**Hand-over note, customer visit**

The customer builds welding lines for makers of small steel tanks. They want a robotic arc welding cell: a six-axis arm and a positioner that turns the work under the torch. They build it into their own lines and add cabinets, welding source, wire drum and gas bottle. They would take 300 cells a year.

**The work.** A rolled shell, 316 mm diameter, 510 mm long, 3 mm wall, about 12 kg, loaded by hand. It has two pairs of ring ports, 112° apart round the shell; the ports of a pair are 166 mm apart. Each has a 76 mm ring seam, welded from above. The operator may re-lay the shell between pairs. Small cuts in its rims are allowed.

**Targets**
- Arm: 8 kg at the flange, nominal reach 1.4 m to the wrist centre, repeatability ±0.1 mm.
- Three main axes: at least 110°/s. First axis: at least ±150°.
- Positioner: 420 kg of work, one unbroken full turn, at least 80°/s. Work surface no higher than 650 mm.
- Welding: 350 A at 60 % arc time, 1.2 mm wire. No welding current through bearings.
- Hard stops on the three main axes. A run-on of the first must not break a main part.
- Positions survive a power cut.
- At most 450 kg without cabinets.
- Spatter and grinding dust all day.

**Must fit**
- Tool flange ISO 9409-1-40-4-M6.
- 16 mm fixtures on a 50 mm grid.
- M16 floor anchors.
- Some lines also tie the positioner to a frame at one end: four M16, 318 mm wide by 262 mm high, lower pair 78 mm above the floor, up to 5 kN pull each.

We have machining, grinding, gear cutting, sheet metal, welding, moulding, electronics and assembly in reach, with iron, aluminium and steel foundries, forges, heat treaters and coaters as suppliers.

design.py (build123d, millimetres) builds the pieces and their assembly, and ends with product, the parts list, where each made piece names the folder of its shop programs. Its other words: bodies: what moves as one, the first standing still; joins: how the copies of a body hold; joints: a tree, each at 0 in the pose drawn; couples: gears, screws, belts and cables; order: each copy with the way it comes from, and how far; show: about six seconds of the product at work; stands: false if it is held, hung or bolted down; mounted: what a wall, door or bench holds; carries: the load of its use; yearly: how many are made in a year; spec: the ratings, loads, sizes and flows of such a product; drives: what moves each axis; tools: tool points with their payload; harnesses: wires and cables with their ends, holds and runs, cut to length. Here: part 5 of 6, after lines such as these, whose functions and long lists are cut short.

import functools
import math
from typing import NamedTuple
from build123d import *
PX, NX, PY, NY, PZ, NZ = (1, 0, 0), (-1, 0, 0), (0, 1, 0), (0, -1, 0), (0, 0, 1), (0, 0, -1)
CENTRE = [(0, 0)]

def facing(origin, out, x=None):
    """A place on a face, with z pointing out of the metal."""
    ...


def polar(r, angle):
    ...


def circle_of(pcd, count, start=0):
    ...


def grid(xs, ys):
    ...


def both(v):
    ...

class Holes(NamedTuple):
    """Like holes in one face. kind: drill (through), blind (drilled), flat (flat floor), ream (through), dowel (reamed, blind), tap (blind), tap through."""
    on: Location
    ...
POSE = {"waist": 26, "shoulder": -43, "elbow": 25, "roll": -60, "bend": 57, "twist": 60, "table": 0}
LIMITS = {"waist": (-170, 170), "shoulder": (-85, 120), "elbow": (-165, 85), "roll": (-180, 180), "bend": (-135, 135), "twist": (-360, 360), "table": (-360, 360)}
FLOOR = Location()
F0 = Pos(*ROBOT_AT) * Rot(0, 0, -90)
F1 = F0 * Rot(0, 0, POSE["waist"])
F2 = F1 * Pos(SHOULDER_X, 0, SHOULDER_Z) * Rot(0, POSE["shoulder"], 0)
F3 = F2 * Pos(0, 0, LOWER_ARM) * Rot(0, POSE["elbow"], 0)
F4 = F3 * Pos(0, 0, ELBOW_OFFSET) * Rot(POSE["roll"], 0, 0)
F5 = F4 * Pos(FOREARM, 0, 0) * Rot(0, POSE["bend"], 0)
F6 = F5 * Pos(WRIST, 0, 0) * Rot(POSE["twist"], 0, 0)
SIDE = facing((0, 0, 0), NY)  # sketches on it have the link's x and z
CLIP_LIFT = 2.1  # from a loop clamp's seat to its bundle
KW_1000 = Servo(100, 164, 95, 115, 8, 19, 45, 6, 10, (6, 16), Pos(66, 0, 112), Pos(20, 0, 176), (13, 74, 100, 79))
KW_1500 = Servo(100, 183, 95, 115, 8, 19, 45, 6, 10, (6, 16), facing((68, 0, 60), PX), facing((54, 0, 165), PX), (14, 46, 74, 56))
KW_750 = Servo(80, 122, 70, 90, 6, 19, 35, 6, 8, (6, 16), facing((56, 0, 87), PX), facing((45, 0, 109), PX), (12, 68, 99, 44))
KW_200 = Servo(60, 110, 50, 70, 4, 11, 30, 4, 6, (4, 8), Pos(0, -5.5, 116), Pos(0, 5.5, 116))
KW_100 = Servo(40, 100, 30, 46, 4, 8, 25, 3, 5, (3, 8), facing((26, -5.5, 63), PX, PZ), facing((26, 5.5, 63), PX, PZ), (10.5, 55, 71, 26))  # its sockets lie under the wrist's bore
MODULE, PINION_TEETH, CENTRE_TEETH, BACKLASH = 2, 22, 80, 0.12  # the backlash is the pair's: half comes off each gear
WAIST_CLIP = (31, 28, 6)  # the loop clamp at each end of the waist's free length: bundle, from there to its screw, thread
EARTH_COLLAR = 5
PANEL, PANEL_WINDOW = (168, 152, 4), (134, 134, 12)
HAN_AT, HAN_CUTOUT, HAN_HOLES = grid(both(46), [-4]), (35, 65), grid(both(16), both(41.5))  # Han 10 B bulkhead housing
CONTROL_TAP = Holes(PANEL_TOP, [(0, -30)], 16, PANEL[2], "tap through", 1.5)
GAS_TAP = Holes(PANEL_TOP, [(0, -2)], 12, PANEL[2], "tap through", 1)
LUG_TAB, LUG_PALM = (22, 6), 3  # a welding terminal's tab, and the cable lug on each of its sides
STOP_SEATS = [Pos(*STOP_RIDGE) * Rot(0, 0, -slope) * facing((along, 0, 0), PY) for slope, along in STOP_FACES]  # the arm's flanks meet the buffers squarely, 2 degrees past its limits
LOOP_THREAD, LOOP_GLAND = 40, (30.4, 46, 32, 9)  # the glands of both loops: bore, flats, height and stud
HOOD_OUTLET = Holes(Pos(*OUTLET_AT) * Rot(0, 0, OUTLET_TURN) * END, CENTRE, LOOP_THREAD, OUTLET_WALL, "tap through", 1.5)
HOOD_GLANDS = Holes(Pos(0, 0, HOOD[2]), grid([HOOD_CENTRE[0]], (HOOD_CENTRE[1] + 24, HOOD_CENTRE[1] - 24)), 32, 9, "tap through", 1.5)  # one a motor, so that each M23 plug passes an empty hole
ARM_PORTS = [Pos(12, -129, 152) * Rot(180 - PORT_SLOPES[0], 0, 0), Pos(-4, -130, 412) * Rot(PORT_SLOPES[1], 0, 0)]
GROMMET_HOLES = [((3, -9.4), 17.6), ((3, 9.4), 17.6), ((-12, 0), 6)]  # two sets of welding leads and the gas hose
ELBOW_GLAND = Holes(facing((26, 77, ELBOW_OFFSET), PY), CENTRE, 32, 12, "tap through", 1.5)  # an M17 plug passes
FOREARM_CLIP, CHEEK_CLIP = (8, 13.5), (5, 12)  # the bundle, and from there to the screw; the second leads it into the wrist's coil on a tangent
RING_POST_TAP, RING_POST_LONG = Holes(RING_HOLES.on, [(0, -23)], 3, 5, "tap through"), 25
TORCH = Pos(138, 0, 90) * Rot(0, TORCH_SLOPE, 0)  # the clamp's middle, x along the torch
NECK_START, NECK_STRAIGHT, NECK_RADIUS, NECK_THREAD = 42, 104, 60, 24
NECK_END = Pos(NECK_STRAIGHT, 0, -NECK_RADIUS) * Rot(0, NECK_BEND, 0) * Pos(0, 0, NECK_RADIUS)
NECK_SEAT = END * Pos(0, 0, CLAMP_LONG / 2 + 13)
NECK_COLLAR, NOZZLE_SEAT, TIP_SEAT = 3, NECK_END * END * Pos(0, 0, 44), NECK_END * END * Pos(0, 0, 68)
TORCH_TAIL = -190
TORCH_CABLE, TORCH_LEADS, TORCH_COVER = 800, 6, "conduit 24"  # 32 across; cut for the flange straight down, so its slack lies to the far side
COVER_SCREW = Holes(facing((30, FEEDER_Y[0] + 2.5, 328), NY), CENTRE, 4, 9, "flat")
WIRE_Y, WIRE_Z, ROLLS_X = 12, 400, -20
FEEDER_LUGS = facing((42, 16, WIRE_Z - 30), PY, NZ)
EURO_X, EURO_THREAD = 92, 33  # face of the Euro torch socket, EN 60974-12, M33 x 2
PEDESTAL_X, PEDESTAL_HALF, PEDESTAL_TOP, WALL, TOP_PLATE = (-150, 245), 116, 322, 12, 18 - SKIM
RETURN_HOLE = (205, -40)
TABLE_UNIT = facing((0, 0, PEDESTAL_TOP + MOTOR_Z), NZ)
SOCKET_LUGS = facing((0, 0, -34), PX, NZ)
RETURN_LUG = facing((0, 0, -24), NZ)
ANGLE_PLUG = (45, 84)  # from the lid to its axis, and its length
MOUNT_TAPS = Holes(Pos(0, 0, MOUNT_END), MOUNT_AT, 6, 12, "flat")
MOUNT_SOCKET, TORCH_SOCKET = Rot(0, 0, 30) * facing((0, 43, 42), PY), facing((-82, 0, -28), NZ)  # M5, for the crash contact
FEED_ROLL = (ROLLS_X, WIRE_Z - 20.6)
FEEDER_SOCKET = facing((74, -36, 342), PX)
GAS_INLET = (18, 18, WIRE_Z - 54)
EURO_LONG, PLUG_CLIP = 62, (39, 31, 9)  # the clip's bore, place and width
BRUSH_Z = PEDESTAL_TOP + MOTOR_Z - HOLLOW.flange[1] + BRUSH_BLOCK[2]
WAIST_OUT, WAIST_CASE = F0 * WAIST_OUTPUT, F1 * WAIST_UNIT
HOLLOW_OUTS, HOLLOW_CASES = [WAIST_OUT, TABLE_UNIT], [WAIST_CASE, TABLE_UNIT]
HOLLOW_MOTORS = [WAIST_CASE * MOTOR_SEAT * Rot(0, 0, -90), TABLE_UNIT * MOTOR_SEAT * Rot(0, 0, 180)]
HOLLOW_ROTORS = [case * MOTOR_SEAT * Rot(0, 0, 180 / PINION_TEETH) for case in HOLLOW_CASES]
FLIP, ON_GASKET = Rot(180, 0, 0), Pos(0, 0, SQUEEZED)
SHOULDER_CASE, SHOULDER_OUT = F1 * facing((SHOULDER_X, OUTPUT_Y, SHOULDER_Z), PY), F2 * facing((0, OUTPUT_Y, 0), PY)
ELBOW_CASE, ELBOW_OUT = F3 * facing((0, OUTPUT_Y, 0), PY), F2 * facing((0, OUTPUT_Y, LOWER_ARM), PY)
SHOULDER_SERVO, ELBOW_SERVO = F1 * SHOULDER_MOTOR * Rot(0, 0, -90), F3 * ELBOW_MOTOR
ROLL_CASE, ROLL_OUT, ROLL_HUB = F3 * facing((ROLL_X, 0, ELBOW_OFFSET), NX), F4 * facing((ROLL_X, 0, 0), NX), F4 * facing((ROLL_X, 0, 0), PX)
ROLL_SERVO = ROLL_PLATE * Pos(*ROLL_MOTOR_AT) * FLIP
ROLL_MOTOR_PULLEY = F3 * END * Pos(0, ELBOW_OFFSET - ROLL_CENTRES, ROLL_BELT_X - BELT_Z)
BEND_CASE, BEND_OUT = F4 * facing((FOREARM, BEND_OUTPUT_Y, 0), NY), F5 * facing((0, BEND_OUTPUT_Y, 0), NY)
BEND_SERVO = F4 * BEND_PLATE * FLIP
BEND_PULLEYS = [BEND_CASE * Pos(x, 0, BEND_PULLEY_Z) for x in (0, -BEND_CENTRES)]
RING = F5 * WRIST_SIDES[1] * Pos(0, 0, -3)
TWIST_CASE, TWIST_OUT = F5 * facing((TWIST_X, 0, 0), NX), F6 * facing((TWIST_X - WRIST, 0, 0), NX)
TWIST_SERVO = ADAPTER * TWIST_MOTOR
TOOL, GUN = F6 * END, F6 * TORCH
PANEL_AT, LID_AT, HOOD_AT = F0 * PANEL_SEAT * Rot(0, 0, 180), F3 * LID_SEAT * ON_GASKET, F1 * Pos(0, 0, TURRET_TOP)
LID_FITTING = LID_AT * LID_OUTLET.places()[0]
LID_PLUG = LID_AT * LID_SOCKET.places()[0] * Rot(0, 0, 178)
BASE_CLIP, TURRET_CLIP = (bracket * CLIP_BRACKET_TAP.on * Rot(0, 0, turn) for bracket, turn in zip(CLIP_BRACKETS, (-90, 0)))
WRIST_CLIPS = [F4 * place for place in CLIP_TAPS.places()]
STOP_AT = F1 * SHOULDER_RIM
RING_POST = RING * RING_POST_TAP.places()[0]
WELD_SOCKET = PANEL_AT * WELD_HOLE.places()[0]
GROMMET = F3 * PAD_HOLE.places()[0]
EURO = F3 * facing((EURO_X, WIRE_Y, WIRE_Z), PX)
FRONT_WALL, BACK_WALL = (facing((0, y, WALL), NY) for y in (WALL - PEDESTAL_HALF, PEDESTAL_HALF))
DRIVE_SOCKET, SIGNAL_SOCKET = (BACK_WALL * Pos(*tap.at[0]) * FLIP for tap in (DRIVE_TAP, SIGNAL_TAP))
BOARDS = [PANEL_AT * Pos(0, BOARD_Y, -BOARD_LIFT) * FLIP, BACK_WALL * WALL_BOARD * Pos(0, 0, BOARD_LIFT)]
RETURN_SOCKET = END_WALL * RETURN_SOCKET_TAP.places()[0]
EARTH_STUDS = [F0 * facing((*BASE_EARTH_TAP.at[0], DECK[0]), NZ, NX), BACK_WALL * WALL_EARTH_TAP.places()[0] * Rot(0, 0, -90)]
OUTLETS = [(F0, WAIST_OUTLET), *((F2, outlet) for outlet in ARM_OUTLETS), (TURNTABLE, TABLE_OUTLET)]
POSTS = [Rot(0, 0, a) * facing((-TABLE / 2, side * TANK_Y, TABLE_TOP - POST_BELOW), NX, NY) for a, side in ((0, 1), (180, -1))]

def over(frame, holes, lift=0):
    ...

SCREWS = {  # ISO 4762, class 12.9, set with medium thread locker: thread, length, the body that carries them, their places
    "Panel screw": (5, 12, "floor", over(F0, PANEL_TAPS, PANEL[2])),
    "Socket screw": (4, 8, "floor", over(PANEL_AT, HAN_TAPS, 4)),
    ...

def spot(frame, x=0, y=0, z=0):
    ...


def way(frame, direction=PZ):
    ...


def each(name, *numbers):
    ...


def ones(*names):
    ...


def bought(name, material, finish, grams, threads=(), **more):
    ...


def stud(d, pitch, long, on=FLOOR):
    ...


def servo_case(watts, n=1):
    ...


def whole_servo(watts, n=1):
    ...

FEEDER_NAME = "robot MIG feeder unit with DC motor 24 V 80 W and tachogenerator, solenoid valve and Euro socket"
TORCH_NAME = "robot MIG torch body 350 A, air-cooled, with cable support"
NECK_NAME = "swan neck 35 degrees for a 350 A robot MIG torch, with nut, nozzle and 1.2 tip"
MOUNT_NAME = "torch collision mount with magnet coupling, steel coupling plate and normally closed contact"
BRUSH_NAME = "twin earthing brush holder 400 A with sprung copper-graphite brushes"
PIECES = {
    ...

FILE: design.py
    "Loop gland": bought("split cable gland M40 x 1.5 for 22 to 32", "PA6", "black plastic", 42, stud(LOOP_THREAD, 1.5, LOOP_GLAND[3])),
    **{f"Lock nut M{m}": bought(f"gland lock nut M{m} x {pitch}", "brass", "chrome", grams, Holes(Pos(0, 0, high), CENTRE, m, high, fine=pitch).threads())
       for m, pitch, high, grams in ((30, 1.5, 6, 21), (20, 1.5, 3, 5), (16, 1.5, 3, 3), (12, 1, 4, 5))},
    "Cable bush": bought("ribbed rubber cable bushing for a 32 mm hole and a 15 mm cable", "rubber NBR", "black rubber", 9),
    "Feeder grommet": bought("slit three-hole rubber sealing grommet for a 40 mm hole", "rubber NBR", "black rubber", 13),
    "Feeder bush": bought("insulating collar bush for M10, 14 x 11.5, collar 24 x 3", "phenolic laminate", "#d9cf9a plastic", 3),
    "Plug clip": bought("worm-drive hose clip DIN 3017, 32 to 50, 9 wide", "stainless steel", "chrome", 16),
    "Core plug": bought("ribbed rubber blanking plug for a 40 mm hole", "rubber NBR", "black rubber", 14),
    "Drive rivet": bought("grooved pin 2 x 5, round head, steel, ISO 8746", "mild steel", "zinc steel", 0.18),  # its three grooves are not drawn
    "Flange dowel": {"bought": "ISO2338 6x16"}, "Rest dowel": {"bought": "ISO2338 16x40"}, "Jack screw": {"bought": "ISO4017 M4x20"}, "Jack nut": {"bought": "ISO4032 M4"},
    "Hub dowel": {"bought": "ISO2338 6x16"}, "Index pin": {"bought": "ISO2338 6x16"}, "Torch dowel": {"bought": "ISO2338 5x12"}, "Table dowel": {"bought": "ISO2338 10x30"}, "Stop dowel": {"bought": "ISO2338 16x40"},
    "Set screw": {"bought": "ISO4026 M4x4"}, "Bracket screw": {"bought": "ISO10642 M6x16"}, "Finger washer": {"bought": "ISO7089 M6", "finish": "blackened steel"}, "Feeder cover screw": {"bought": "ISO4762 M4x10", "finish": "zinc steel"},
    "Base cover screw": {"bought": "ISO10642 M4x10"}, "Feeder bolt": {"bought": "ISO4017 M10x40"}, "Feeder washer": {"bought": "ISO7089 M10"}, "Feeder nut": {"bought": "ISO4032 M10"},
    "Collision mount": bought(MOUNT_NAME, "aluminium", "aluminium", 420),
    "Mount plunger": bought(MOUNT_NAME, "steel C45", "bright steel", 300, MOUNT_TAPS.threads()),
    "Mount magnet": bought(MOUNT_NAME, "neodymium magnet", "chrome", 5), "Mount ball": bought(MOUNT_NAME, "bearing steel", "ground steel", 0.5),
    "Mount bellows": bought(MOUNT_NAME, "rubber", "black rubber", 20),
    "Torch body": bought(TORCH_NAME, "aluminium", "aluminium", 450, stud(NECK_THREAD, 1.5, 10, NECK_SEAT)), "Cable support": bought(TORCH_NAME, "PA6", "#3a3a42 plastic", 90),
    "Neck nut": bought(NECK_NAME, "brass", "black plastic", 30, Holes(NECK_SEAT, CENTRE, NECK_THREAD, 10, fine=1.5).threads()),
    "Torch neck": bought(NECK_NAME, "brass", "chrome", 240, stud(18, 1.5, 12, NOZZLE_SEAT) + Holes(TIP_SEAT, CENTRE, 6, 8).threads()),
    "Gas nozzle": bought(NECK_NAME, "copper", "chrome", 60, Holes(NOZZLE_SEAT, CENTRE, 18, 12, fine=1.5).threads()),
    "Contact tip": bought(NECK_NAME, "copper", "copper", 10, stud(6, 1, 6, TIP_SEAT)),

    "Euro plug": bought("Euro central torch connector with cable support", "brass", "#3a3a42 plastic", 180, Holes(FLOOR, CENTRE, EURO_THREAD, 8, fine=2).threads()),
    "Feeder frame": bought(FEEDER_NAME, "aluminium", "#2e2f36 paint", 2000, COVER_SCREW.threads()),
    "Drive plate": bought(FEEDER_NAME, "PA6 GF30", "black plastic", 350),
    "Current block": bought(FEEDER_NAME, "brass", "brass", 650, stud(EURO_THREAD, 2, 10, facing((EURO_X, WIRE_Y, WIRE_Z), PX))),
    "Feeder cover": bought(FEEDER_NAME, "ABS", "#444756 plastic", 240),
    "Feeder door": bought(FEEDER_NAME, "PC", "#e8392f plastic", 170), "Feed motor": bought(FEEDER_NAME, "steel", "zinc steel", 2200),
    "Feed roll": bought(FEEDER_NAME, "hardened steel", "bright steel", 170), "Gas valve": bought(FEEDER_NAME, "brass", "brass", 150),
    "Brush holder": bought(BRUSH_NAME, "brass", "brass", 520), "Brush": bought(BRUSH_NAME, "copper graphite", "copper", 70),
    "Post bolt": {"bought": "ISO4017 M10x35", "finish": "zinc steel"}, "Plate washer": {"bought": "ISO7089 M4"},
    **{name: bought("heavy-duty concrete anchor M16, socket head", "hardened steel", "blackened steel", grams) for name, grams in (("Base anchor", 75), ("Sole anchor", 62))},
    **{name: {"bought": f"ISO4762 M{m}x{length}", "finish": "blackened steel"} for name, (m, length, _, _) in SCREWS.items()},
}

TORCH_PARTS = ones("Torch body", "Cable support", "Neck nut", "Torch neck", "Gas nozzle", "Contact tip")
MAGNETS = each("Mount magnet", *range(1, 7))
MOUNT_PARTS = ones("Collision mount", "Mount plunger", "Mount bellows") + MAGNETS + each("Mount ball", *range(1, 7))
FEEDER_PARTS = ones("Feeder frame", "Drive plate", "Current block", "Feeder cover", "Feeder door", "Feed motor", "Gas valve")
SKIRTS, RIBS = each("Table skirt", *range(1, 9)), each("Table rib", 1, 2, 3, 4)
BASE_ANCHORS, SOLE_ANCHORS = each("Base anchor", 1, 2, 3, 4), each("Sole anchor", 1, 2, 3, 4)
BODIES = {
    "floor": ones("Base", "Sole plate"),
    "turret": ones("Turret", "Hollow reducer case", "Hollow reducer O-ring", "Tube seal", "Bearing outer ring", "Cable hood", "Hood gland", "Loop gland", "Shoulder reducer case", "Shoulder O-ring", "Input seal")
    + servo_case(1000) + servo_case(1500) + each("Grease plug", 1, 2) + each("Plug seal", 1, 2) + ones("Motor O-ring", "Waist stop pin", "Waist stop sleeve", "Stop pin screw", "Shoulder stop")
    + each("Stop dowel", 1, 2) + each("Shoulder buffer", 1, 2) + ["Hood gland-2", "Clip bracket-2", "Turret clip-1"],
    "waist gear": ones("Centre gear", "Bearing inner ring"),
    "waist rotor": ones("Servo 1000 rotor", "Pinion", "Pinion washer"),
    "shoulder rotor": ones("Servo 1500 rotor", "Shoulder input gear", "Gear screw seal"),
    "lower arm": ones("Lower arm", "Shoulder reducer output", "Elbow reducer output") + each("Loop gland", 2, 3) + each("Core plug", 1, 2) + each("Outlet O-ring", 2, 3) + each("Outlet plug", 2, 3),
    "elbow": ones("Elbow housing", "Elbow reducer case", "Elbow O-ring", "Motor cover", "Box lid", "Angle plug", "Elbow gland", "Feeder grommet", "Roll reducer case", "Roll belt", "Roll motor plate", "Tie post",
                  "Feeder bracket", "Feeder insulator", "Feeder cover screw", "Euro plug", "Plug clip", "Motor cover gasket", "Lid gasket", "Breather") + FEEDER_PARTS + servo_case(750) + servo_case(200)
    + ["Input seal-2", "Loop gland-4"] + each("Stop pin", 1, 2) + each("Stop buffer", 1, 2) + ["Grease plug-3", "Plug seal-3"] + each("Plate washer", 1, 2, 3, 4)
    + each("Feeder bush", 1, 2) + each("Feeder bolt", 1, 2) + each("Feeder washer", 1, 2, 3, 4) + each("Feeder nut", 1, 2) + each("Bracket screw", 1, 2, 3, 4) + ones("Lock nut M20"),
    "elbow rotor": ones("Servo 750 rotor", "Elbow input gear") + ["Gear screw seal-2"],
    "feed roll": ones("Feed roll"),
    "roll input": ones("Roll wave generator", "Roll input pulley"),
    "roll rotor": ones("Servo 200 rotor", "Roll motor pulley", "Set screw"),
    "forearm": ones("Forearm", "Roll flexspline", "Roll hub", "Wire guide", "Bend reducer case", "Bend belt", "Bend motor plate", "Tension block", "Jack screw", "Jack nut", "Forearm clip", "Cheek clip")
    + ones("Belt cover", "Wire cover", "Hub dowel") + each("Side gasket", 1, 2) + servo_case(200, 2) + ["Bearing outer ring-3"] + each("Plate washer", 5, 6, 7, 8),
    "bend input": ones("Bend wave generator", "Bend pulley") + ["Set screw-2"],
    "bend rotor": ["Servo 200 rotor-2", "Bend pulley-2", "Set screw-3"],
    "wrist": ones("Wrist body", "Bend flexspline", "Hollow ring", "Wrist tie post", "Circlip", "Wrist adapter", "Twist O-ring", "Twist motor O-ring", "Twist reducer case") + servo_case(100) + ["Bearing inner ring-3"],
    "twist rotor": ones("Servo 100 rotor", "Twist wave generator", "Twist end washer"),
    "flange": ones("Tool flange", "Twist flexspline", "Flange dowel", "Insulator", "Torch bracket", "Torch clamp") + MOUNT_PARTS + TORCH_PARTS + each("Washer", 1, 2, 3, 4) + each("Torch dowel", *range(1, 6)),
    "table": ones("Table top", "Hub plate", "Table adapter", "Return ring", "Index pin", "Tank") + ["Hollow reducer output-2", "Cable tube-2", "Tube O-ring-2", "Table dowel-3", "Outlet O-ring-4", "Outlet plug-4"]
    + SKIRTS + RIBS + [copy for name in ("Tank rest", "Rest dowel", "Clamp post", "Post bolt", "Post nut", "Clamp finger", "Finger washer") for copy in each(name, 1, 2)],
    "table gear": ["Centre gear-2", "Bearing inner ring-2"],
    "table rotor": ["Servo 1000 rotor-2", "Pinion-2", "Pinion washer-2"],
}
for screw_name, (_, _, carrier, _) in SCREWS.items():
    BODIES[carrier] += each(screw_name)


def hinge(name, on, moves, frame, axis=PZ):
    travel = {"range": [limit - POSE[name] for limit in LIMITS[name]]} if name in LIMITS else {}
    return {"name": name, "type": "hinge", "on": on, "moves": moves, "at": spot(frame), "axis": way(frame, axis), **travel}


JOINTS = [
    hinge("waist", "floor", "turret", WAIST_CASE), hinge("shoulder", "turret", "lower arm", SHOULDER_CASE), hinge("elbow", "lower arm", "elbow", ELBOW_CASE),
    hinge("roll", "elbow", "forearm", ROLL_CASE, NZ), hinge("bend", "forearm", "wrist", BEND_CASE, NZ), hinge("twist", "wrist", "flange", TWIST_CASE, NZ),
    hinge("table", "floor", "table", TABLE_UNIT, NZ), hinge("wire feed", "elbow", "feed roll", F3 * SIDE * Pos(*FEED_ROLL), NZ),
    hinge("waist gear", "turret", "waist gear", WAIST_CASE), hinge("waist rotor", "turret", "waist rotor", HOLLOW_ROTORS[0]),
    hinge("shoulder rotor", "turret", "shoulder rotor", SHOULDER_SERVO), hinge("elbow rotor", "elbow", "elbow rotor", ELBOW_SERVO),
    hinge("roll input", "elbow", "roll input", ROLL_CASE, NZ), hinge("roll rotor", "elbow", "roll rotor", ROLL_SERVO, NZ),
    hinge("bend input", "forearm", "bend input", BEND_CASE, NZ), hinge("bend rotor", "forearm", "bend rotor", BEND_SERVO),
    hinge("twist rotor", "wrist", "twist rotor", TWIST_SERVO, NZ),
    hinge("table gear", "floor", "table gear", TABLE_UNIT, NZ), hinge("table rotor", "floor", "table rotor", HOLLOW_ROTORS[1], NZ),
]


def reduced(follows, drive, ratio, *between):
    return {"follows": follows, "drive": drive, "ratio": ratio, "between": between, "unit": True}


COUPLES = [
    reduced("waist gear", "waist", -32.54, "Centre gear-1", "Hollow reducer output-1"),
    {"follows": "waist rotor", "drive": "waist gear", "ratio": -CENTRE_TEETH / PINION_TEETH, "between": ["Pinion-1", "Centre gear-1"]},
    reduced("shoulder rotor", "shoulder", 141, "Shoulder input gear-1", "Shoulder reducer output-1"),
    reduced("elbow rotor", "elbow", -121, "Elbow input gear-1", "Elbow reducer output-1"),
    reduced("roll input", "roll", -50, "Roll wave generator-1", "Roll flexspline-1"),
    {"follows": "roll rotor", "drive": "roll input", "between": ["Roll motor pulley-1", "Roll input pulley-1"], "belt": "Roll belt-1"},
    reduced("bend input", "bend", -100, "Bend wave generator-1", "Bend flexspline-1"),
    {"follows": "bend rotor", "drive": "bend input", "between": ["Bend pulley-2", "Bend pulley-1"], "belt": "Bend belt-1"},
    reduced("twist rotor", "twist", -50, "Twist wave generator-1", "Twist flexspline-1"),
    reduced("table gear", "table", 32.54, "Centre gear-2", "Hollow reducer output-2"),
    {"follows": "table rotor", "drive": "table gear", "ratio": -CENTRE_TEETH / PINION_TEETH, "between": ["Pinion-2", "Centre gear-2"]},
]

# Rated: the motor's torque, times the ratio, times 0.8 through a cycloidal reducer and 0.6 to 0.7 through a strain wave one. Peak: three times that, or the reducer's limit.
DRIVES = [{"joint": joint, "by": [f"Servo {watts} stator-{n}", f"Servo {watts} rotor-{n}"], "rated": rated, "peak": peak, "speed": speed, "brake": True} for joint, watts, n, rated, peak, speed in (
    ("waist", 1000, 1, 300, 900, 130), ("shoulder", 1500, 1, 535, 1500, 130), ("elbow", 750, 1, 230, 610, 130), ("roll", 200, 1, 33, 100, 270),
    ("bend", 200, 2, 40, 82, 170), ("twist", 100, 1, 11, 33, 455), ("table", 1000, 2, 300, 900, 90))]
DRIVES.append({"joint": "wire feed", "by": ["Feed motor-1", "Feed roll-1"], "rated": 3, "peak": 6, "speed": 1000})

WALLS = ones("Front wall", "Back wall", "End wall")
JOINS = [  # all welds are MAG fillet or bevel welds; the skirts are welded to the top from outside and milled flush
    *([wall, plate, "weld"] for wall in WALLS for plate in ones("Sole plate", "Top plate")),
    *([plate, "Upright-1", "weld"] for plate in ones("Sole plate", "Front wall", "Back wall", "Top plate")),
    *([wall, "End wall-1", "weld"] for wall in WALLS[:2]),
    *([piece, "Table top-1", "weld"] for piece in SKIRTS + RIBS), *([rib, "Hub plate-1", "weld"] for rib in RIBS),
    *([rib, SKIRTS[k], "weld"] for ribs, sides in ((RIBS[:2], (2, 6)), (RIBS[2:], (0, 4))) for rib in ribs for k in sides),
    *([a, b, "weld"] for a, b in zip(SKIRTS, SKIRTS[1:] + SKIRTS[:1])),
    *(["Tank-1", rest, "rests"] for rest in each("Tank rest", 1, 2)),  # the two fingers also pinch its wall on them, with about 1.3 kN each at 5 N m
    *([a, b, "press"] for a, b in (
        ("Tube seal-1", "Turret-1"), ("Tube seal-2", "Gear housing-1"), ("Input seal-1", "Turret-1"), ("Input seal-2", "Elbow housing-1"),
        ("Bearing inner ring-1", "Centre gear-1"), ("Bearing inner ring-2", "Centre gear-2"), ("Bearing inner ring-3", "Hollow ring-1"),
        ("Flange dowel-1", "Tool flange-1"), ("Core plug-1", "Lower arm-1"), ("Core plug-2", "Lower arm-1"),
        *((pin, "Turret-1") for pin in each("Stop dowel", 1, 2)), *((pin, "Elbow housing-1") for pin in each("Stop pin", 1, 2)), *zip(each("Stop pin", 1, 2), each("Stop buffer", 1, 2)), ("Waist stop pin-1", "Waist stop sleeve-1"),
        ("Hub dowel-1", "Roll hub-1"), ("Torch dowel-1", "Insulator-1"), *((pin, "Torch bracket-1") for pin in each("Torch dowel", 2, 3, 4, 5)),
        ("Table dowel-1", "Gear housing-1"), ("Table dowel-2", "Gear housing-1"), ("Table dowel-3", "Table adapter-1"), ("Index pin-1", "Tank rest-2"),
        *((rivet, "Front wall-1") for rivet in each("Drive rivet", 1, 2, 3, 4)),
        ("Feeder grommet-1", "Elbow housing-1"), ("Cable bush-1", "Top plate-1"), *zip(each("Rest dowel", 1, 2), each("Tank rest", 1, 2)))),
    ["Bearing outer ring-1", "Turret-1", "glue"], ["Bearing outer ring-2", "Gear housing-1", "glue"],  # medium retaining compound, which lets go under a puller
    ["Circlip-1", "Hollow ring-1", "snap"], ["Wire guide-1", "Roll hub-1", "snap"],
    ["Torch clamp-1", "Torch body-1", "clamp"], ["Plug clip-1", "Euro plug-1", "clamp"],
    *(join for magnet in MAGNETS for join in ([magnet, "Collision mount-1", "glue"], ["Mount plunger-1", magnet, "magnet"])),
]


def put(what, frame=None, direction=PZ, travel=60):
    return {"put": [what] if isinstance(what, str) else what, **({"from": way(frame, direction), "travel": travel} if frame is not None else {})}


def fasten(name, *numbers):
    _, length, _, places = SCREWS[name]
    return put(each(name, *numbers), places[numbers[0] - 1 if numbers else 0], PZ, length + 10)


def swing_in(copy, frame, *moves):
    """Straight moves in a frame's directions, from the copy's place outward."""
    return {"put": [copy], "path": [way(frame, move) for move in moves]}


def fasten_from_side(name, centre, aside):
    """Screws that come in from the side, toward a centre line, before they drop into their holes."""
    _, length, _, places = SCREWS[name]
    outward = lambda place: tuple(-aside * Vector(*tuple((place.inverse() * centre).position)[:2]).normalized())
    return [swing_in(copy, place, (0, 0, length + 2), outward(place)) for copy, place in zip(each(name), places)]


def group(name, *steps):
    return {"group": name, "steps": list(steps)}


def plug_inlet(frame, direction, n):
    return [put(f"{name}-{n}", frame, direction) for name in ("Plug seal", "Grease plug")]


def close_outlet(n):
    """The O-ring goes into its seat before the link meets the reducer."""
    frame, outlet = OUTLETS[n - 1]
    return [put(f"Outlet O-ring-{n}", frame * outlet.seat.on), put(f"Outlet plug-{n}", frame * outlet.port.on)]


def fit_board(n):
    return [put(each("Board standoff", 2 * n - 1, 2 * n), BOARDS[n - 1]), put(f"Battery board-{n}", BOARDS[n - 1]), put(each("Board screw", 2 * n - 1, 2 * n), BOARDS[n - 1])]


def hollow_drive(n, joint):
    """Seal, reducer and tube go into the turret or the gear housing. The bearing, already pressed on the centre gear, slides into its seat."""
    case = HOLLOW_CASES[n - 1]
    return [put(f"Tube seal-{n}", case, NZ, 90), put(f"@{joint} reducer", case, NZ, 80),
            fasten(f"{joint} case screw"), put(f"@{joint} tube", case, NZ, 140), fasten(f"{joint} tube screw"), put(f"Motor O-ring-{n}", case)]


def hollow_groups(n, joint):
    case = HOLLOW_CASES[n - 1]
    return [group(f"{joint} centre gear", put(f"Centre gear-{n}"), put([f"Bearing outer ring-{n}", f"Bearing inner ring-{n}"], case)),
            group(f"{joint} reducer", put([f"Hollow reducer case-{n}", f"Hollow reducer output-{n}"]), put(f"@{joint} centre gear", case), put(f"Hollow reducer O-ring-{n}", case)),
            group(f"{joint} tube", put(f"Cable tube-{n}"), put(f"Tube O-ring-{n}", case, PZ, 110)),
            group(f"{joint} motor", put(whole_servo(1000, n)), put(f"Pinion-{n}", case, NZ), put(f"Pinion washer-{n}", case, NZ), fasten(f"{joint} pinion screw"))]


def arm_groups(n, joint, watts, case):
    return [group(f"{joint} reducer", put(ones(f"{joint} reducer case", f"{joint} reducer output")), put(f"{joint} O-ring-1", case)),
            group(f"{joint} motor", put(whole_servo(watts)), put(f"{joint} input gear-1", case, NZ), put(f"Gear screw seal-{n}", case, NZ), fasten(f"{joint} gear screw"))]


ORDER = [  # a belt is "wound": it is slipped over its pulleys with the motor slid in, and tensioned on the motor plate's slots
    *hollow_groups(1, "Waist"),
    group("base", put("Base-1"), *close_outlet(1)),
    group("waist stop", put("Waist stop pin-1"), put("Waist stop sleeve-1", F1, NZ)),
    group("waist", put("Turret-1"), *hollow_drive(1, "Waist"), put("@waist stop", F1, NZ), put("Stop pin screw-1", F1, PX), put("@base", F0, NZ, 90), fasten("Waist output screw"),
          put(ones("Clip bracket", "Earth stud"), F0, NZ, 160), put(each("Base bracket screw"), F0, NZ, 160), put("Base cover-1", F0, NZ), put(each("Base cover screw", 1, 2, 3, 4), F0, NZ)),
    put("@waist"), *(put(anchor, FLOOR) for anchor in BASE_ANCHORS),
    put("@Waist motor", F1, PZ, 380), fasten("Waist motor screw"), *plug_inlet(F1, PZ, 1),
    put("Clip bracket-2", F1), put(each("Turret bracket screw"), F1, PZ, 80),
    *arm_groups(1, "Shoulder", 1500, SHOULDER_CASE),
    put("Input seal-1", F1, PY), put("@Shoulder reducer", F1, NY, 100), fasten("Shoulder case screw"),
    group("shoulder stop", put("Shoulder stop-1"), *(put(f"Shoulder buffer-{n}", STOP_AT * seat) for n, seat in enumerate(STOP_SEATS, 1))),
    put(each("Stop dowel", 1, 2), STOP_AT), put("@shoulder stop", STOP_AT), fasten("Shoulder stop screw"),
    group("lower arm", put("Lower arm-1"), *close_outlet(2), *close_outlet(3)),
    put("@lower arm", F2, NY, 80), fasten("Shoulder output screw"), *plug_inlet(F1, PY, 2), put("@Shoulder motor", F1, PY, 100), fasten("Shoulder motor screw"),
    *arm_groups(2, "Elbow", 750, ELBOW_CASE),
    group("roll reducer", put(ones("Roll reducer case", "Roll flexspline", "Roll wave generator")), put("Roll input pulley-1", F3, NX), fasten("Roll pulley screw")),
    group("roll motor", put("Roll motor plate-1"), put(whole_servo(200), F3, NX), fasten("Roll motor screw"), put("Roll motor pulley-1", F3, PX), put("Set screw-1", ROLL_MOTOR_PULLEY, PY),
          put("Tie post-1", F3, NX, 140)),
    group("roll hub", put("Roll hub-1"), put("Hub dowel-1", F3, PX)),
    group("elbow", put("Elbow housing-1"), put(each("Stop pin", 1, 2), F3, NY), put("Input seal-2", F3, PY), put("@Elbow reducer", F3, NY, 100), fasten("Elbow case screw"), *plug_inlet(F3, PY, 3),
          put("@Elbow motor", F3, PY, 100), fasten("Elbow motor screw"), put(each("Stop buffer", 1, 2), F3, NY),
          put("@roll reducer", F3, PX, 120), fasten("Roll case screw"), put("@roll motor", F3, NX, 140), {"put": ["Roll belt-1"], "in_place": "wound"},
          put(each("Plate washer", 1, 2, 3, 4), F3, NX, 140), fasten("Roll plate screw"), put("@roll hub", F3, PX), fasten("Roll output screw"), put("Wire guide-1", F3, PX, 130)),
    put("@elbow", F3, PY), fasten("Elbow output screw"),
    group("bend motor", put("Bend motor plate-1"), put(whole_servo(200, 2), F4, PY), fasten("Bend motor screw"), put("Bend pulley-2", F4, NY), put("Set screw-3", BEND_PULLEYS[1], PY)),
    group("tensioner", put("Jack screw-1"), put("Jack nut-1", F4, NX), put("Tension block-1", F4, NX)),
    group("twist motor", put("Wrist adapter-1"), put("Twist motor O-ring-1", F5, NX), put(whole_servo(100), F5, NX), fasten("Twist motor screw"),
          put("Twist wave generator-1", F5, PX), put("Twist end washer-1", F5, PX), fasten("Twist end screw"), put("Twist O-ring-1", F5, PX)),
    group("tool flange", put("Tool flange-1"), put("Flange dowel-1", F5, PX)),
    group("forearm", put("Forearm-1"), put("Wrist body-1", F4, PX, 150), put(ones("Bend reducer case", "Bend flexspline", "Bend wave generator"), F4, NY), fasten("Bend case screw"), put("Bend pulley-1", F4, NY),
          put("Set screw-2", BEND_PULLEYS[0], PY), put(each("Bend output screw"), F4, PY, 140), put("Hollow ring-1", F4, PY), fasten("Ring screw"), put(["Bearing outer ring-3", "Bearing inner ring-3"], F4, PY), put("Circlip-1", F4, PY),
          put("Wrist tie post-1", RING), put("@twist motor", F5, PX, 130), put(ones("Twist reducer case", "Twist flexspline"), F5, PX), fasten("Twist case screw"),
          put("@tool flange", F5, PX), fasten("Tool flange screw"),
          put("@tensioner", F4, NY), fasten("Tension block screw"), put("@bend motor", F4, NY, 150), {"put": ["Bend belt-1"], "in_place": "wound"},
          put(each("Plate washer", 5, 6, 7, 8), F4, NY), fasten("Bend plate screw"), put(ones("Forearm clip", "Cheek clip"), F4, PY), fasten("Wrist clip screw")),
    put("@forearm", F4, PX), *fasten_from_side("Forearm screw", F4, 200),
    group("lid", put("Box lid-1"), put("Angle plug-1", LID_AT), put("Lock nut M20-1", LID_AT, NZ)),
    put("Lid gasket-1", LID_AT), put("@lid", LID_AT), put("Feeder bracket-1", F3), put(each("Bracket screw", 1, 2, 3, 4), F3),
    # The finished harness goes in from the turret. Its base end, which has only loose contacts and lugs, is fed down the cable tube and drawn to the connector window;
    # its other ends go plugs first through the raised hood, the open gland holes and the loose lid. Then the two clamps are bent round it and screwed shut, and the hood is lowered.
    put("Base clip-1", BASE_CLIP, PZ, 130), put("Base clip screw-1", BASE_CLIP, PZ, 130), put("Turret clip-1", TURRET_CLIP, PZ, 20), fasten("Turret clip screw"), swing_in("Cable hood-1", F1, (0, 0, 90), (-200, -100, 0)),
    put("Hood screw-1", F1, PZ, 200), fasten("Hood screw", 2), fasten("Hood screw", 3), *(swing_in(copy, LID_AT, (0, 0, 16), (aside, 0, 0)) for copy, aside in zip(each("Lid screw"), (-150, 150, 150, -150))),
    put("Hood gland-1", F1), put("Hood gland-2", F1), put("Loop gland-1", HOOD_AT * HOOD_OUTLET.on, PZ, 12), put("Loop gland-2", F2 * ARM_PORTS[0], PZ, 90), put("Loop gland-3", F2 * ARM_PORTS[1], PZ, 90), put("Loop gland-4", LID_AT),
    put("Elbow gland-1", F3, PY), put("Feeder grommet-1", F3), put(each("Core plug", 1, 2), F2, PY, 30),
    group("feeder", put(FEEDER_PARTS + ["Feed roll-1"]), put("Feeder cover screw-1", F3, NY)),
    put("Feeder insulator-1", F3), put("@feeder", F3), put(each("Feeder bush", 1, 2), F3), put(each("Feeder washer", 3, 4), F3), put(each("Feeder bolt", 1, 2), F3),
    put(each("Feeder washer", 1, 2), F3, NZ, 20), put(each("Feeder nut", 1, 2), F3, NZ, 20),
    group("insulator", put("Insulator-1"), put("Torch dowel-1", TOOL)),
    put("@insulator", TOOL), put(each("Washer", 1, 2, 3, 4), TOOL), fasten("Insulator screw"), put(MOUNT_PARTS, TOOL), put(each("Mount screw"), TOOL, PZ, 110),
    group("torch holder", put("Torch bracket-1"), put(each("Torch dowel", 2, 3), TOOL, NZ), put(each("Torch dowel", 4, 5), GUN), put("Torch clamp-1", GUN), fasten("Clamp foot screw")),
    put("@torch holder", TOOL), fasten("Torch bracket screw"), put(TORCH_PARTS[:2], GUN, NX, 60), fasten("Pinch screw"), put(TORCH_PARTS[2:], GUN, PX), put("Euro plug-1", EURO), put("Plug clip-1", EURO),
    group("panel", put("Connector plate-1"), put(ones("Welding socket", "Control socket", "Gas union"), PANEL_AT), put(each("Cabinet socket", 1, 2), PANEL_AT), fasten("Socket screw"),
          put(ones("Lock nut M30", "Lock nut M16", "Lock nut M12"), PANEL_AT, NZ), *fit_board(1)),
    put("@panel", PANEL_AT), fasten("Panel screw"),
    put("Motor cover gasket-1", F3, NX, 220), put("Motor cover-1", F3, NX, 220), fasten("Motor cover screw"), put("Breather-1", F3, NY),
    put("Side gasket-1", F4, NY), put("Belt cover-1", F4, NY), fasten("Belt cover screw"), put("Side gasket-2", F4, PY), put("Wire cover-1", F4, PY), fasten("Wire cover screw"),
    *hollow_groups(2, "Table"),
    group("table drive", put("Gear housing-1"), *hollow_drive(2, "Table"), *plug_inlet(FLOOR, NZ, 4), put("@Table motor", FLOOR, NZ, 80), fasten("Table motor screw"), put(each("Table dowel", 1, 2), FLOOR, NZ)),
    group("pedestal", put("Sole plate-1"), put("Upright-1", FLOOR, PX), put(WALLS[:2], FLOOR, PZ, 400), put("End wall-1", FLOOR, NX), put("Top plate-1", FLOOR, PZ, 120),
          put(ones("Table socket", "Table encoder socket"), DRIVE_SOCKET), put("Return terminal-1", RETURN_SOCKET), put("Lock nut M20-2", RETURN_SOCKET, NZ),
          put("Cable bush-1", FLOOR), put("@table drive", FLOOR, PZ, 260), fasten("Housing screw"), put("Earth stud-2", BACK_WALL), *fit_board(2),
          put("Rating plate-1", FRONT_WALL), put(each("Drive rivet", 1, 2, 3, 4), FRONT_WALL)),
    put("@pedestal", FLOOR, NY, 600),
    group("turntable", put("Table adapter-1"), put("Return ring-1", FLOOR, NZ), fasten("Return ring screw"), put("Table dowel-3", FLOOR), *close_outlet(4)),
    put("@turntable", FLOOR), fasten("Table output screw"), put("Brush block-1", FLOOR), put(each("Washer", 5, 6), FLOOR), fasten("Brush block screw"),
    put(["Brush holder-1", *each("Brush", 1, 2)], FLOOR, PX, 40), fasten("Brush holder screw"), put("Hatch-1", FLOOR, PY), put(each("Hatch screw"), FLOOR, PY, 100),
    *(put(anchor, FLOOR) for anchor in SOLE_ANCHORS),
    group("table", put("Table top-1"), put(RIBS[2:], FLOOR, NZ, 100), put(RIBS[:2], FLOOR, NZ, 100), *(put(skirt, FLOOR, NZ, 100) for skirt in SKIRTS), put("Hub plate-1", FLOOR, NZ)),
    put("@table", FLOOR), put(each("Table screw"), FLOOR, PZ, 130),
    *(step for n in (1, 2) for step in (group(f"rest {n}", put(f"Tank rest-{n}"), put(f"Rest dowel-{n}", FLOOR, NZ)), put(f"@rest {n}", FLOOR),
                                        put(f"Clamp post-{n}", POSTS[n - 1]), put(f"Post bolt-{n}", POSTS[n - 1]),
                                        swing_in(f"Post nut-{n}", POSTS[n - 1], (0, 0, -20), (0, -120, 0)))),
    put("Index pin-1", FLOOR), put("Tank-1", FLOOR), put("Clamp finger-1", POSTS[0], PZ, 120), put("Clamp finger-2", POSTS[1], PZ, 120), put(each("Finger washer", 1, 2), FLOOR), fasten("Finger screw"),
]


# ======== Wiring
# The servo drivers, the stop circuit and the welding source stand in cabinets of their own, whose leads end at the base's and the pedestal's sockets.
#   200 V three-phase, one driver a motor: waist 6.6 A, shoulder 8.2 A, elbow 4 A, roll and bend 1.5 A, twist 1.1 A by the power socket; table 6.6 A by the table socket.
#   24 V, 4 A, from the cabinet's brake relays: one pair a brake, with the motor's leads. The stop button drops the drivers' contactor and this rail, and the brakes close.
#     Each motor has a power plug of its own: M23 (28 A) from 1 kW, M17 (14 A) at 750 W, Micro-Fit (5 A) below. They bear three times the motors' currents.
#   5 V, 0.1 A each, from the drivers, and one RS-485 pair: a screened cable and a second plug an encoder, by the encoder sockets. Each screen has a pole in every plug, and is earthed at its driver.
#   3.6 V from the two battery boards, in base and pedestal, keeps the seven turn counts, by the third pair of each encoder cable.
#   24 V, 8 A, from the welding source by the control socket: feed motor (3.3 A, 6.6 at its peak) and gas valve. The tachogenerator's screened pair closes the wire speed loop.
#     The collision mount's contact returns by crash lead, torch cable and the same way to the stop circuit.
#   Welding current, 350 A at 60 % arc time: welding socket, two sets of five 10 mm2 leads, the feeder's current block, torch cable, arc, work, table, return ring, brushes, return terminal.
#     The plus side is insulated from the arm at the socket, at the feeder (plastic drive plate, then insulating plate and bushes) and at the torch.
#     The work side meets earth only at the table, and brush holder and terminal are insulated, so no loop closes through a bearing or an earth wire.
#   Gas: gas union, hose, the feeder's valve, torch cable, diffuser, nozzle. The filler wire comes from a drum to the feeder's rear inlet; both are left out

def end(on, by, place, out=PZ, row=PX, **more):
    out = way(place, out)
    return {"on": on, "by": by, "at": spot(place), "out": out, "row": list(Vector(out).cross(Vector(more["exit"]))) if "exit" in more else way(place, row), **more}


def hold(place, along=PZ, **more):
    return {"at": spot(place), "along": way(place, along), **more}


def through(frame, *points):
    return [spot(frame, *point) for point in points]


def contacts(on, place, at):
    return end(on, "ferrule", place, NZ, pins={str(n): spot(place, x, y) for n, (x, y) in enumerate(at, 1)})


def weld_lugs(name, on, tab):
    """The five welding leads of a set are crimped together in one 50 mm2 lug, on one side of the tab."""
    return {f"{name} {n}": end(on, "ring M8", tab * side * Pos(0, 0, LUG_TAB[1] / 2), PX, PZ) for n, side in ((1, FLOOR), (2, FLIP))}


def gland(place, copy, along=PZ):
    return hold(place, along, by=copy, after=copy)


def clamp(place, copy, d, reach, along=PX, **more):
    return hold(place * Pos(0, -reach, d / 2 + CLIP_LIFT), along, by=copy, **more)


def earth_lug(n):
    return end(f"Earth stud-{n}", "ring M6", EARTH_STUDS[n - 1] * Pos(0, 0, EARTH_COLLAR), PX, PZ)


def motor_plugs(axis, watts, n, frame, servo):
    power, signal = {100: ("M23 6", "M12 8"), 80: ("M17 7", "M12 8")}.get(servo.frame, ("Micro-Fit 2x3", "Micro-Fit 2x4"))
    stator, _, encoder = servo_case(watts, n)
    keyed = {"keyed": "insert turned to the axis' own key"} if servo.frame >= 80 else {}
    return {axis: end(stator if servo.socket_foot else encoder, power, frame * servo.power, **keyed),
            f"{axis} encoder": end(stator if servo is KW_100 else encoder, signal, frame * servo.signal, **keyed)}


def motor_wires(axis, source, plug, gauge, amps):
    """source and plug: an end, and the pin after which these wires' pins begin."""
    leads = [("U", gauge, "red", amps), ("V", gauge, "white", amps), ("W", gauge, "black", amps), ("PE", gauge, "green-yellow", 0), ("BRAKE+", 24, "yellow", 0.5), ("BRAKE-", 24, "blue", 0.5)]
    return [[f"{axis} {net}", f"{source[0]}.{source[1] + n}", f"{plug[0]}.{plug[1] + n}", f"AWG{size} {colour} PTFE flex 600 V" if n < 5 else f"AWG{size} {colour} PTFE flex", load]
            for n, (net, size, colour, load) in enumerate(leads, 1)]


def battery_wires(socket, n):
    """From the board to the two contacts of a panel socket in which an encoder's battery pair is crimped."""
    return [[net, f"battery.{2 * n + k}", f"{socket}.{7 * n + 4 + k}", f"AWG28 {colour} PTFE flex", 0.01] for k, net, colour in ((1, "BAT+", "pink"), (2, "BAT-", "grey"))]


def encoder_cable(axis, source, plug):
    cores = [(f"{axis} 5V", "red", 0.1), (f"{axis} 0V", "black", 0.1), (f"{axis} SD+", "blue", 0.01), (f"{axis} SD-", "violet", 0.01), ("BAT+", "pink", 0.01), ("BAT-", "grey", 0.01), (f"{axis} SCREEN", DRAIN, 0)]
    return {"kind": "6x0.08 screened torsion robot cable, three twisted pairs and drain wire", "d": 3.6, "from": source[0], "to": f"{plug[0]} encoder",
            "cores": [[net, str(source[1] + n), str(plug[1] + n), colour, load] for n, (net, colour, load) in enumerate(cores, 1)]}


def encoder_pairs(axis, source, plug):
    """In the wrist an encoder's three pairs run side by side without a common jacket, and so bend on little more than half the radius. The data pair keeps the screen."""
    cable = encoder_cable(axis, source, plug)
    cores, pair = cable["cores"], "2x0.08 torsion robot cable, twisted pair"
    return [{**cable, "kind": kind, "d": d, "cores": share}
            for kind, d, share in ((pair, 1.8, cores[:2]), ("2x0.08 screened torsion robot cable, twisted pair and drain wire", 2.1, cores[2:4] + cores[6:]), (pair, 1.8, cores[4:6]))]


ARM_MOTORS = [("waist", 16, 6.6), ("shoulder", 16, 8.2), ("elbow", 16, 4), ("roll", 22, 1.5), ("bend", 22, 1.5), ("twist", 24, 1.1)]  # AWG and amps
ARM_PLUGS = [(axis, 0) for axis, _, _ in ARM_MOTORS[:4]] + [("wrist", 0), ("wrist", 1)]  # the plug, and the motor's place in it
WRIST_PLUGS = [F3 * Pos(-30, y, 166) for y in both(14)]  # power and encoders
WELD_LEAD, RETURN_LEAD, WELD_AMPS = "10 mm2 black silicone flex torsion", "95 mm2 black silicone flex", 271
LEADS_A_SET = 5
DRAIN = "tinned drain"
FEEDER_LEADS = [("FEED+", "AWG16 red", 3.3), ("FEED-", "AWG16 black", 3.3), ("GAS+", "AWG24 orange", 0.3), ("GAS-", "AWG24 grey", 0.3), ("CRASH1", "AWG24 white", 0.05), ("CRASH2", "AWG24 brown", 0.05)]
TACHO_CORES = [["TACHO+", "7", "7", "blue", 0.01], ["TACHO-", "8", "8", "violet", 0.01], ["TACHO SCREEN", "9", "9", DRAIN, 0]]
EARTH_WIRE = "2.5 mm2 green-yellow flex 600 V"
LOOP_COVER = "spiral"  # a close-wound hose guard, which follows the elbow right back
HOOD_FITTING, ARM_FITTINGS = HOOD_AT * HOOD_OUTLET.on, [F2 * port for port in ARM_PORTS]
PANEL_BACK = lambda holes, deep: PANEL_AT * holes.places(-deep)[0]
TABLE_PLUGS = motor_plugs("table", 1000, 2, HOLLOW_MOTORS[1], KW_1000)
# Between its two clamps the harness sweeps down to the base's cover and then rises for 340 up the waist axis. It twists 270 degrees a metre, or 500 if the rise took it all.
WAIST_SWEEP = [(*polar(r, angle), z) for r, angle, z in ((120, -135, 38), (118, -100, 22), (96, -65, 20), (50, -35, 48), (0, 0, 150), (0, 0, 250))]
WRIST_COIL = [(*polar(27 - 0.6 * k, 90 - POSE["bend"] - 60 * k), 42 - k) for k in range(14)]  # just over two turns, which open and close as the wrist bends

HARNESSES = [
    {"name": "Arm", "after": "Bracket screw-1",
     "ends": {
         "power": contacts("Cabinet socket-1", PANEL_AT * Pos(*HAN_AT[0], PANEL[2] - 14), grid(range(-10, 11, 4), range(-15, 16, 6)) + [(0, -21)]), "earth": earth_lug(1),
         "encoders": contacts("Cabinet socket-2", PANEL_AT * Pos(*HAN_AT[1], PANEL[2] - 14), grid(range(-10, 11, 4), range(-12, 13, 4))),
         "control": contacts("Control socket-1", PANEL_BACK(CONTROL_TAP, 12), circle_of(8, 8) + CENTRE),
         **weld_lugs("weld in", "Welding socket-1", WELD_SOCKET * SOCKET_LUGS), "gas in": end("Gas union-1", "fitting", PANEL_BACK(GAS_TAP, 16), NZ),
         "battery": {"board": "Battery board-1", "ref": "J1"},
         **motor_plugs("waist", 1000, 1, HOLLOW_MOTORS[0], KW_1000), **motor_plugs("shoulder", 1500, 1, SHOULDER_SERVO, KW_1500),
         **motor_plugs("elbow", 750, 1, ELBOW_SERVO, KW_750), **motor_plugs("roll", 200, 1, ROLL_SERVO, KW_200),
         "wrist": end("Servo 200 encoder-1", "Micro-Fit 2x6", WRIST_PLUGS[0], NX, PY, mates="Wrist.arm"),
         "wrist encoder": end("Servo 200 encoder-1", "Micro-Fit 2x7", WRIST_PLUGS[1], NX, PY, mates="Wrist.arm encoder"),
         "feeder": contacts("Angle plug-1", LID_PLUG * Pos(0, 0, -12), circle_of(10, 8) + CENTRE),
         **weld_lugs("weld out", "Current block-1", F3 * FEEDER_LUGS), "gas out": end("Gas valve-1", "fitting", F3 * Pos(*GAS_INLET), NZ)},
     "holds": {
         "base": clamp(BASE_CLIP, "Base clip-1", *WAIST_CLIP[:2], after="Base clip-1"), "hood": clamp(TURRET_CLIP, "Turret clip-1", *WAIST_CLIP[:2], NX, after="Turret clip-1"),
         **{f"hood gland {n}": gland(place, f"Hood gland-{n}") for n, place in enumerate(over(HOOD_AT, HOOD_GLANDS, 10), 1)},
         "hood outlet": gland(HOOD_FITTING * Pos(0, 0, 4), "Loop gland-1"), "arm in": gland(ARM_FITTINGS[0] * Pos(0, 0, 4), "Loop gland-2", NZ),
         "arm out": gland(ARM_FITTINGS[1] * Pos(0, 0, 4), "Loop gland-3"), "lid": gland(LID_FITTING * Pos(0, 0, 20), "Loop gland-4", NZ),
         "box": hold(F3 * Pos(68, -98, 146), (0, 0.94, 0.34)), "elbow gland": gland(F3 * ELBOW_GLAND.on * Pos(0, 0, 8), "Elbow gland-1"),
         **{f"grommet {n}": gland(GROMMET * Pos(*at, -4), "Feeder grommet-1") for n, (at, _) in enumerate(GROMMET_HOLES, 1)}},
     "runs": [
         {"via": ["power", 175, *through(F0, (-160, -20, 72), (-130, 14, 58)), "base"], "cover": "ties"}, {"via": ["encoders", 180, *through(F0, (-140, 62, 76), (-108, 30, 58)), "base"], "cover": "ties"},
         ["control", 185, *through(F0, (-140, 28, 102), (-112, 24, 66)), "base"], ["power", 165, *through(F0, (-140, -62, 108)), "earth"], ["gas in", 175, *through(F0, (-146, 30, 84), (-114, 28, 62)), "base"],
         ["weld in 1", 150, *through(F0, (-136, 34, 34), (-108, 26, 48)), "base"], ["weld in 2", 165, *through(F0, (-128, 22, 26), (-102, 22, 44)), "base"], {"via": ["battery", 80, *through(F0, (-158, 42, 108)), "encoders"], "cover": "twisted"},
         {"via": ["base", 630, *through(F0, *WAIST_SWEEP), "hood"], "cover": "braid"}, ["hood", 125, "hood gland 1"], ["hood", 140, *through(F1, (-2, -24, 402)), "hood gland 2"],
         {"via": ["hood gland 1", 265, *through(F1, (0, 26, 522), (8, 78, 540)), "waist"], "cover": "sleeve"},
         ["hood gland 1", 210, *through(F1, (-10, 22, 524), (-17, 70, 536)), "waist encoder"],
         {"via": ["hood gland 2", 190, *through(F1, (10, -20, 498), (8, 54, 502)), "shoulder"], "cover": "sleeve"},
         ["hood gland 2", 345, *through(F1, (12, -14, 510), (26, 100, 552), (36, 168, 516)), "shoulder encoder"],
         ["hood", 170, *through(F1, (-5, -20, 360), (-15, -58, 362), (-6, -91, 356)), "hood outlet"],
         {"via": ["hood outlet", 445, *through(F1, (100, -185, 385), (145, -215, 475), (125, -190, 560)), "arm in"], "cover": LOOP_COVER},
         {"via": ["arm in", 296, *through(F2, (11, -108, 210), (4, -108, 290), (-3, -107, 368)), "arm out"], "cover": "braid"},
         {"via": ["arm out", 385, *through(F2, (-12, -205, 478), (5, -240, 555), (80, -218, 630)), "lid"], "cover": LOOP_COVER},
         ["lid", 41, "box"],
         ["box", 85, *through(F3, (70, -70, 180)), "feeder"],
         ["box", 180, *through(F3, (54, -44, 180), (34, 0, 218)), "grommet 1", 101, "weld out 2"], ["box", 190, *through(F3, (58, -36, 178), (36, 12, 216)), "grommet 2", 104, "weld out 1"],
         ["box", 185, *through(F3, (46, -50, 190), (20, 6, 226)), "grommet 3", 89, "gas out"],
         {"via": ["box", 210, *through(F3, (58, -52, 176), (44, 0, 198), (28, 50, 187)), "elbow gland"], "cover": "ties"},
         {"via": ["elbow gland", 120, *through(F3, (18, 122, 164)), "elbow"], "cover": "sleeve"}, ["elbow gland", 140, *through(F3, (18, 132, 152)), "elbow encoder"],
         {"via": ["box", 270, *through(F3, (30, -50, 165), (-60, -42, 150), (-95, -20, 135)), "roll"], "cover": "ties"},
         ["box", 270, *through(F3, (30, -52, 160), (-60, -44, 144), (-95, -22, 128)), "roll encoder"],
         {"via": ["box", 260, *through(F3, (30, -52, 178), (-46, -48, 196), (-80, -32, 184)), "wrist"], "cover": "ties"},
         {"via": ["box", 290, *through(F3, (30, -52, 186), (-46, -44, 204), (-90, -14, 188)), "wrist encoder"], "cover": "ties"}],
     "wires": [
         *(wire for n, ((axis, gauge, amps), (plug, k)) in enumerate(zip(ARM_MOTORS, ARM_PLUGS)) for wire in motor_wires(axis, ("power", 6 * n), (plug, 6 * k), gauge, amps) + battery_wires("encoders", n)),
         *([net, f"control.{n}", f"feeder.{n}", f"{size} PTFE flex", amps] for n, (net, size, amps) in enumerate(FEEDER_LEADS, 1)),
         ["PE", "power.37", "earth.1", EARTH_WIRE], *(["WELD+", f"weld in {n}.1", f"weld out {n}.1", WELD_LEAD, WELD_AMPS / (2 * LEADS_A_SET)] for n in (1, 2) * LEADS_A_SET)],

     "cables": [*(encoder_cable(axis, ("encoders", 7 * n), (plug, 7 * k)) for n, ((axis, _, _), (plug, k)) in enumerate(zip(ARM_MOTORS, ARM_PLUGS))),
                {"kind": "2x0.14 screened torsion robot cable, twisted pair and drain wire", "d": 3, "from": "control", "to": "feeder", "cores": TACHO_CORES},
                {"kind": "black PU hose 6x4", "d": 6, "from": "gas in", "to": "gas out"}]},
    {"name": "Wrist", "after": "Bracket screw-1",  # it parts from the arm's under the motor cover, so that the roll belt comes off over its plugs
     "ends": {"arm": end("Servo 200 encoder-1", "Micro-Fit 2x6", WRIST_PLUGS[0], PX, PY, mates="Arm.wrist"),
              "arm encoder": end("Servo 200 encoder-1", "Micro-Fit 2x7", WRIST_PLUGS[1], PX, PY, mates="Arm.wrist encoder"),
              **motor_plugs("bend", 200, 2, BEND_SERVO, KW_200), **motor_plugs("twist", 100, 1, TWIST_SERVO, KW_100)},
     "holds": {"post": hold(F3 * Pos(32, 0, 180), PX, tie="Tie post-1"), "forearm": clamp(WRIST_CLIPS[0], "Forearm clip-1", *FOREARM_CLIP),
               "cheek": clamp(WRIST_CLIPS[1], "Cheek clip-1", *CHEEK_CLIP), "ring": hold(RING_POST * Pos(0, 5.5, RING_POST_LONG - 4), NX, tie="Wrist tie post-1")},
     "runs": [["arm", 60, "post"], ["arm encoder", 60, "post"], {"via": ["post", 425, *through(F4, (90, 0, 0), (260, 0, 0), (330, 24, 0), (370, 70, 0)), "forearm"], "cover": "braid"},
              ["forearm", 95, *through(F4, (470, 82, -4)), "bend"], ["forearm", 90, *through(F4, (470, 82, 4)), "bend encoder"], {"via": ["forearm", 180, *through(F4, (486, 76, -17)), "cheek"], "cover": "ties"},
              {"via": ["cheek", 415, *through(RING, *WRIST_COIL), "ring"], "cover": "ties"},
              ["ring", 54, *through(RING, (-11, -10, 22)), "twist"], ["ring", 68, *through(RING, (-15, -4, 25)), "twist encoder"]],
     "wires": [wire for n, (axis, gauge, amps) in enumerate(ARM_MOTORS[4:]) for wire in motor_wires(axis, ("arm", 6 * n), (axis, 0), gauge, amps)],
     "cables": [pair for n, (axis, _, _) in enumerate(ARM_MOTORS[4:]) for pair in encoder_pairs(axis, ("arm encoder", 7 * n), (axis, 0))]},
    {"name": "Feeder lead", "after": "Wire cover screw-1",
     "ends": {"plug": end("Angle plug-1", "mould", LID_PLUG * Pos(ANGLE_PLUG[1], 0, ANGLE_PLUG[0]), PX, PY), "feeder": end("Feeder cover-1", "M17 9", F3 * FEEDER_SOCKET, exit=way(F3, NY))},
     "runs": [["plug", 370, *through(F3, (-44, -164, 206), (-44, -164, 256), (50, -158, 262), (108, -116, 334)), "feeder"]],
     "cables": [{"kind": "8x0.34 screened control cable, twisted pairs and drain wire", "d": 6.5, "from": "plug", "to": "feeder",
                 "cores": [[net, str(n), str(n), size.split()[1], amps] for n, (net, size, amps) in enumerate(FEEDER_LEADS, 1)] + TACHO_CORES}]},
    # The torch's hose pack: fine torsion leads, gas hose, wire liner and crash pair lie loose in one protective hose, so that each twists by itself, 500 degrees a metre or more.
    {"name": "Torch cable", "after": "Wire cover screw-1",
     "ends": {"plug": end("Euro plug-1", "mould", EURO * Pos(0, 0, EURO_LONG)), "torch": end("Cable support-1", "mould", GUN * facing((TORCH_TAIL, 0, 0), NX))},
     "runs": [{"via": ["plug", TORCH_CABLE, *through(F3, (270, 40, 408), (370, 120, 448), (500, 152, 488), (620, 86, 448)), "torch"], "cover": TORCH_COVER}],
     "wires": [*(["WELD+", "plug.1", "torch.1", WELD_LEAD, WELD_AMPS / TORCH_LEADS] for _ in range(TORCH_LEADS)),
               *([net, f"plug.{n}", f"torch.{n}", f"{size} PTFE flex", amps] for n, (net, size, amps) in enumerate(FEEDER_LEADS[-2:], 2))],
     "cables": [{"kind": kind, "d": 4, "from": "plug", "to": "torch"} for kind in ("black PU hose 4x2.5, for the gas", "black PTFE hose 4x2, the wire's liner")]},
    {"name": "Crash lead", "after": "Wire cover screw-1",
     "ends": {"mount": end("Collision mount-1", "M5 3", TOOL * MOUNT_SOCKET, exit=way(F6, PX)), "torch": end("Torch body-1", "M5 3", GUN * TORCH_SOCKET, exit=way(GUN, PX))},
     "runs": [["mount", 100, *through(F6, (88, -16, 58)), "torch"]],
     "cables": [{"kind": "2x0.14 sensor cable", "d": 3, "from": "mount", "to": "torch", "cores": [["CRASH1", "1", "1", "brown", 0.05], ["CRASH2", "3", "3", "blue", 0.05]]}]},
    {"name": "Table drive", "after": "Board screw-3",
     "ends": {"socket": contacts("Table socket-1", DRIVE_SOCKET * Pos(0, 0, -16), circle_of(13, 6) + CENTRE), "earth": earth_lug(2), "table": TABLE_PLUGS["table"]},
     "runs": [{"via": ["socket", 165, [0, 30, 90], "table"], "cover": "sleeve"}, ["socket", 75, "earth"]],
     "wires": [["PE", "socket.7", "earth.1", EARTH_WIRE], *motor_wires("table", ("socket", 0), ("table", 0), 16, 6.6)]},
    {"name": "Table encoder", "after": "Board screw-3",
     "ends": {"socket": contacts("Table encoder socket-1", SIGNAL_SOCKET * Pos(0, 0, -16), circle_of(6, 7)), "table encoder": TABLE_PLUGS["table encoder"], "battery": {"board": "Battery board-2", "ref": "J1"}},
     "runs": [["socket", 195, [30, 36, 52], "table encoder"], {"via": ["battery", 100, "socket"], "cover": "twisted"}],
     "wires": battery_wires("socket", 0), "cables": [encoder_cable("table", ("socket", 0), ("table", 0))]},
    {"name": "Welding return", "after": "Brush holder screw-1",
     "ends": {"brushes": end("Brush holder-1", "screw", Pos(180, 0, BRUSH_Z), NZ), "terminal": end("Return terminal-1", "ring M12", RETURN_SOCKET * RETURN_LUG, NY, PZ)},
     "holds": {"top": hold(Pos(*RETURN_HOLE, PEDESTAL_TOP - 4), NZ, by="Cable bush-1")},
     "runs": [["brushes", 133, "top", 520, [160, -72, 190], [20, -78, 160], [-90, -74, 130], "terminal"]],
     "wires": [["WELD-", "brushes.1", "terminal.1", RETURN_LEAD, WELD_AMPS]]},
]


# ======== The welding cycle: the wrist leads the torch round the first ring boss; the table turns the second right round under it while the arm follows
WIRE_END = TORCH * NECK_END * Pos(114, 0, 0)  # 18 out of the nozzle
SEAM_R, SEAM_POINTS, APPROACH, TORCH_HEADING = 38, 24, 60, -90
FEED_A_STRETCH = 60  # degrees of the feed roll from one point to the next
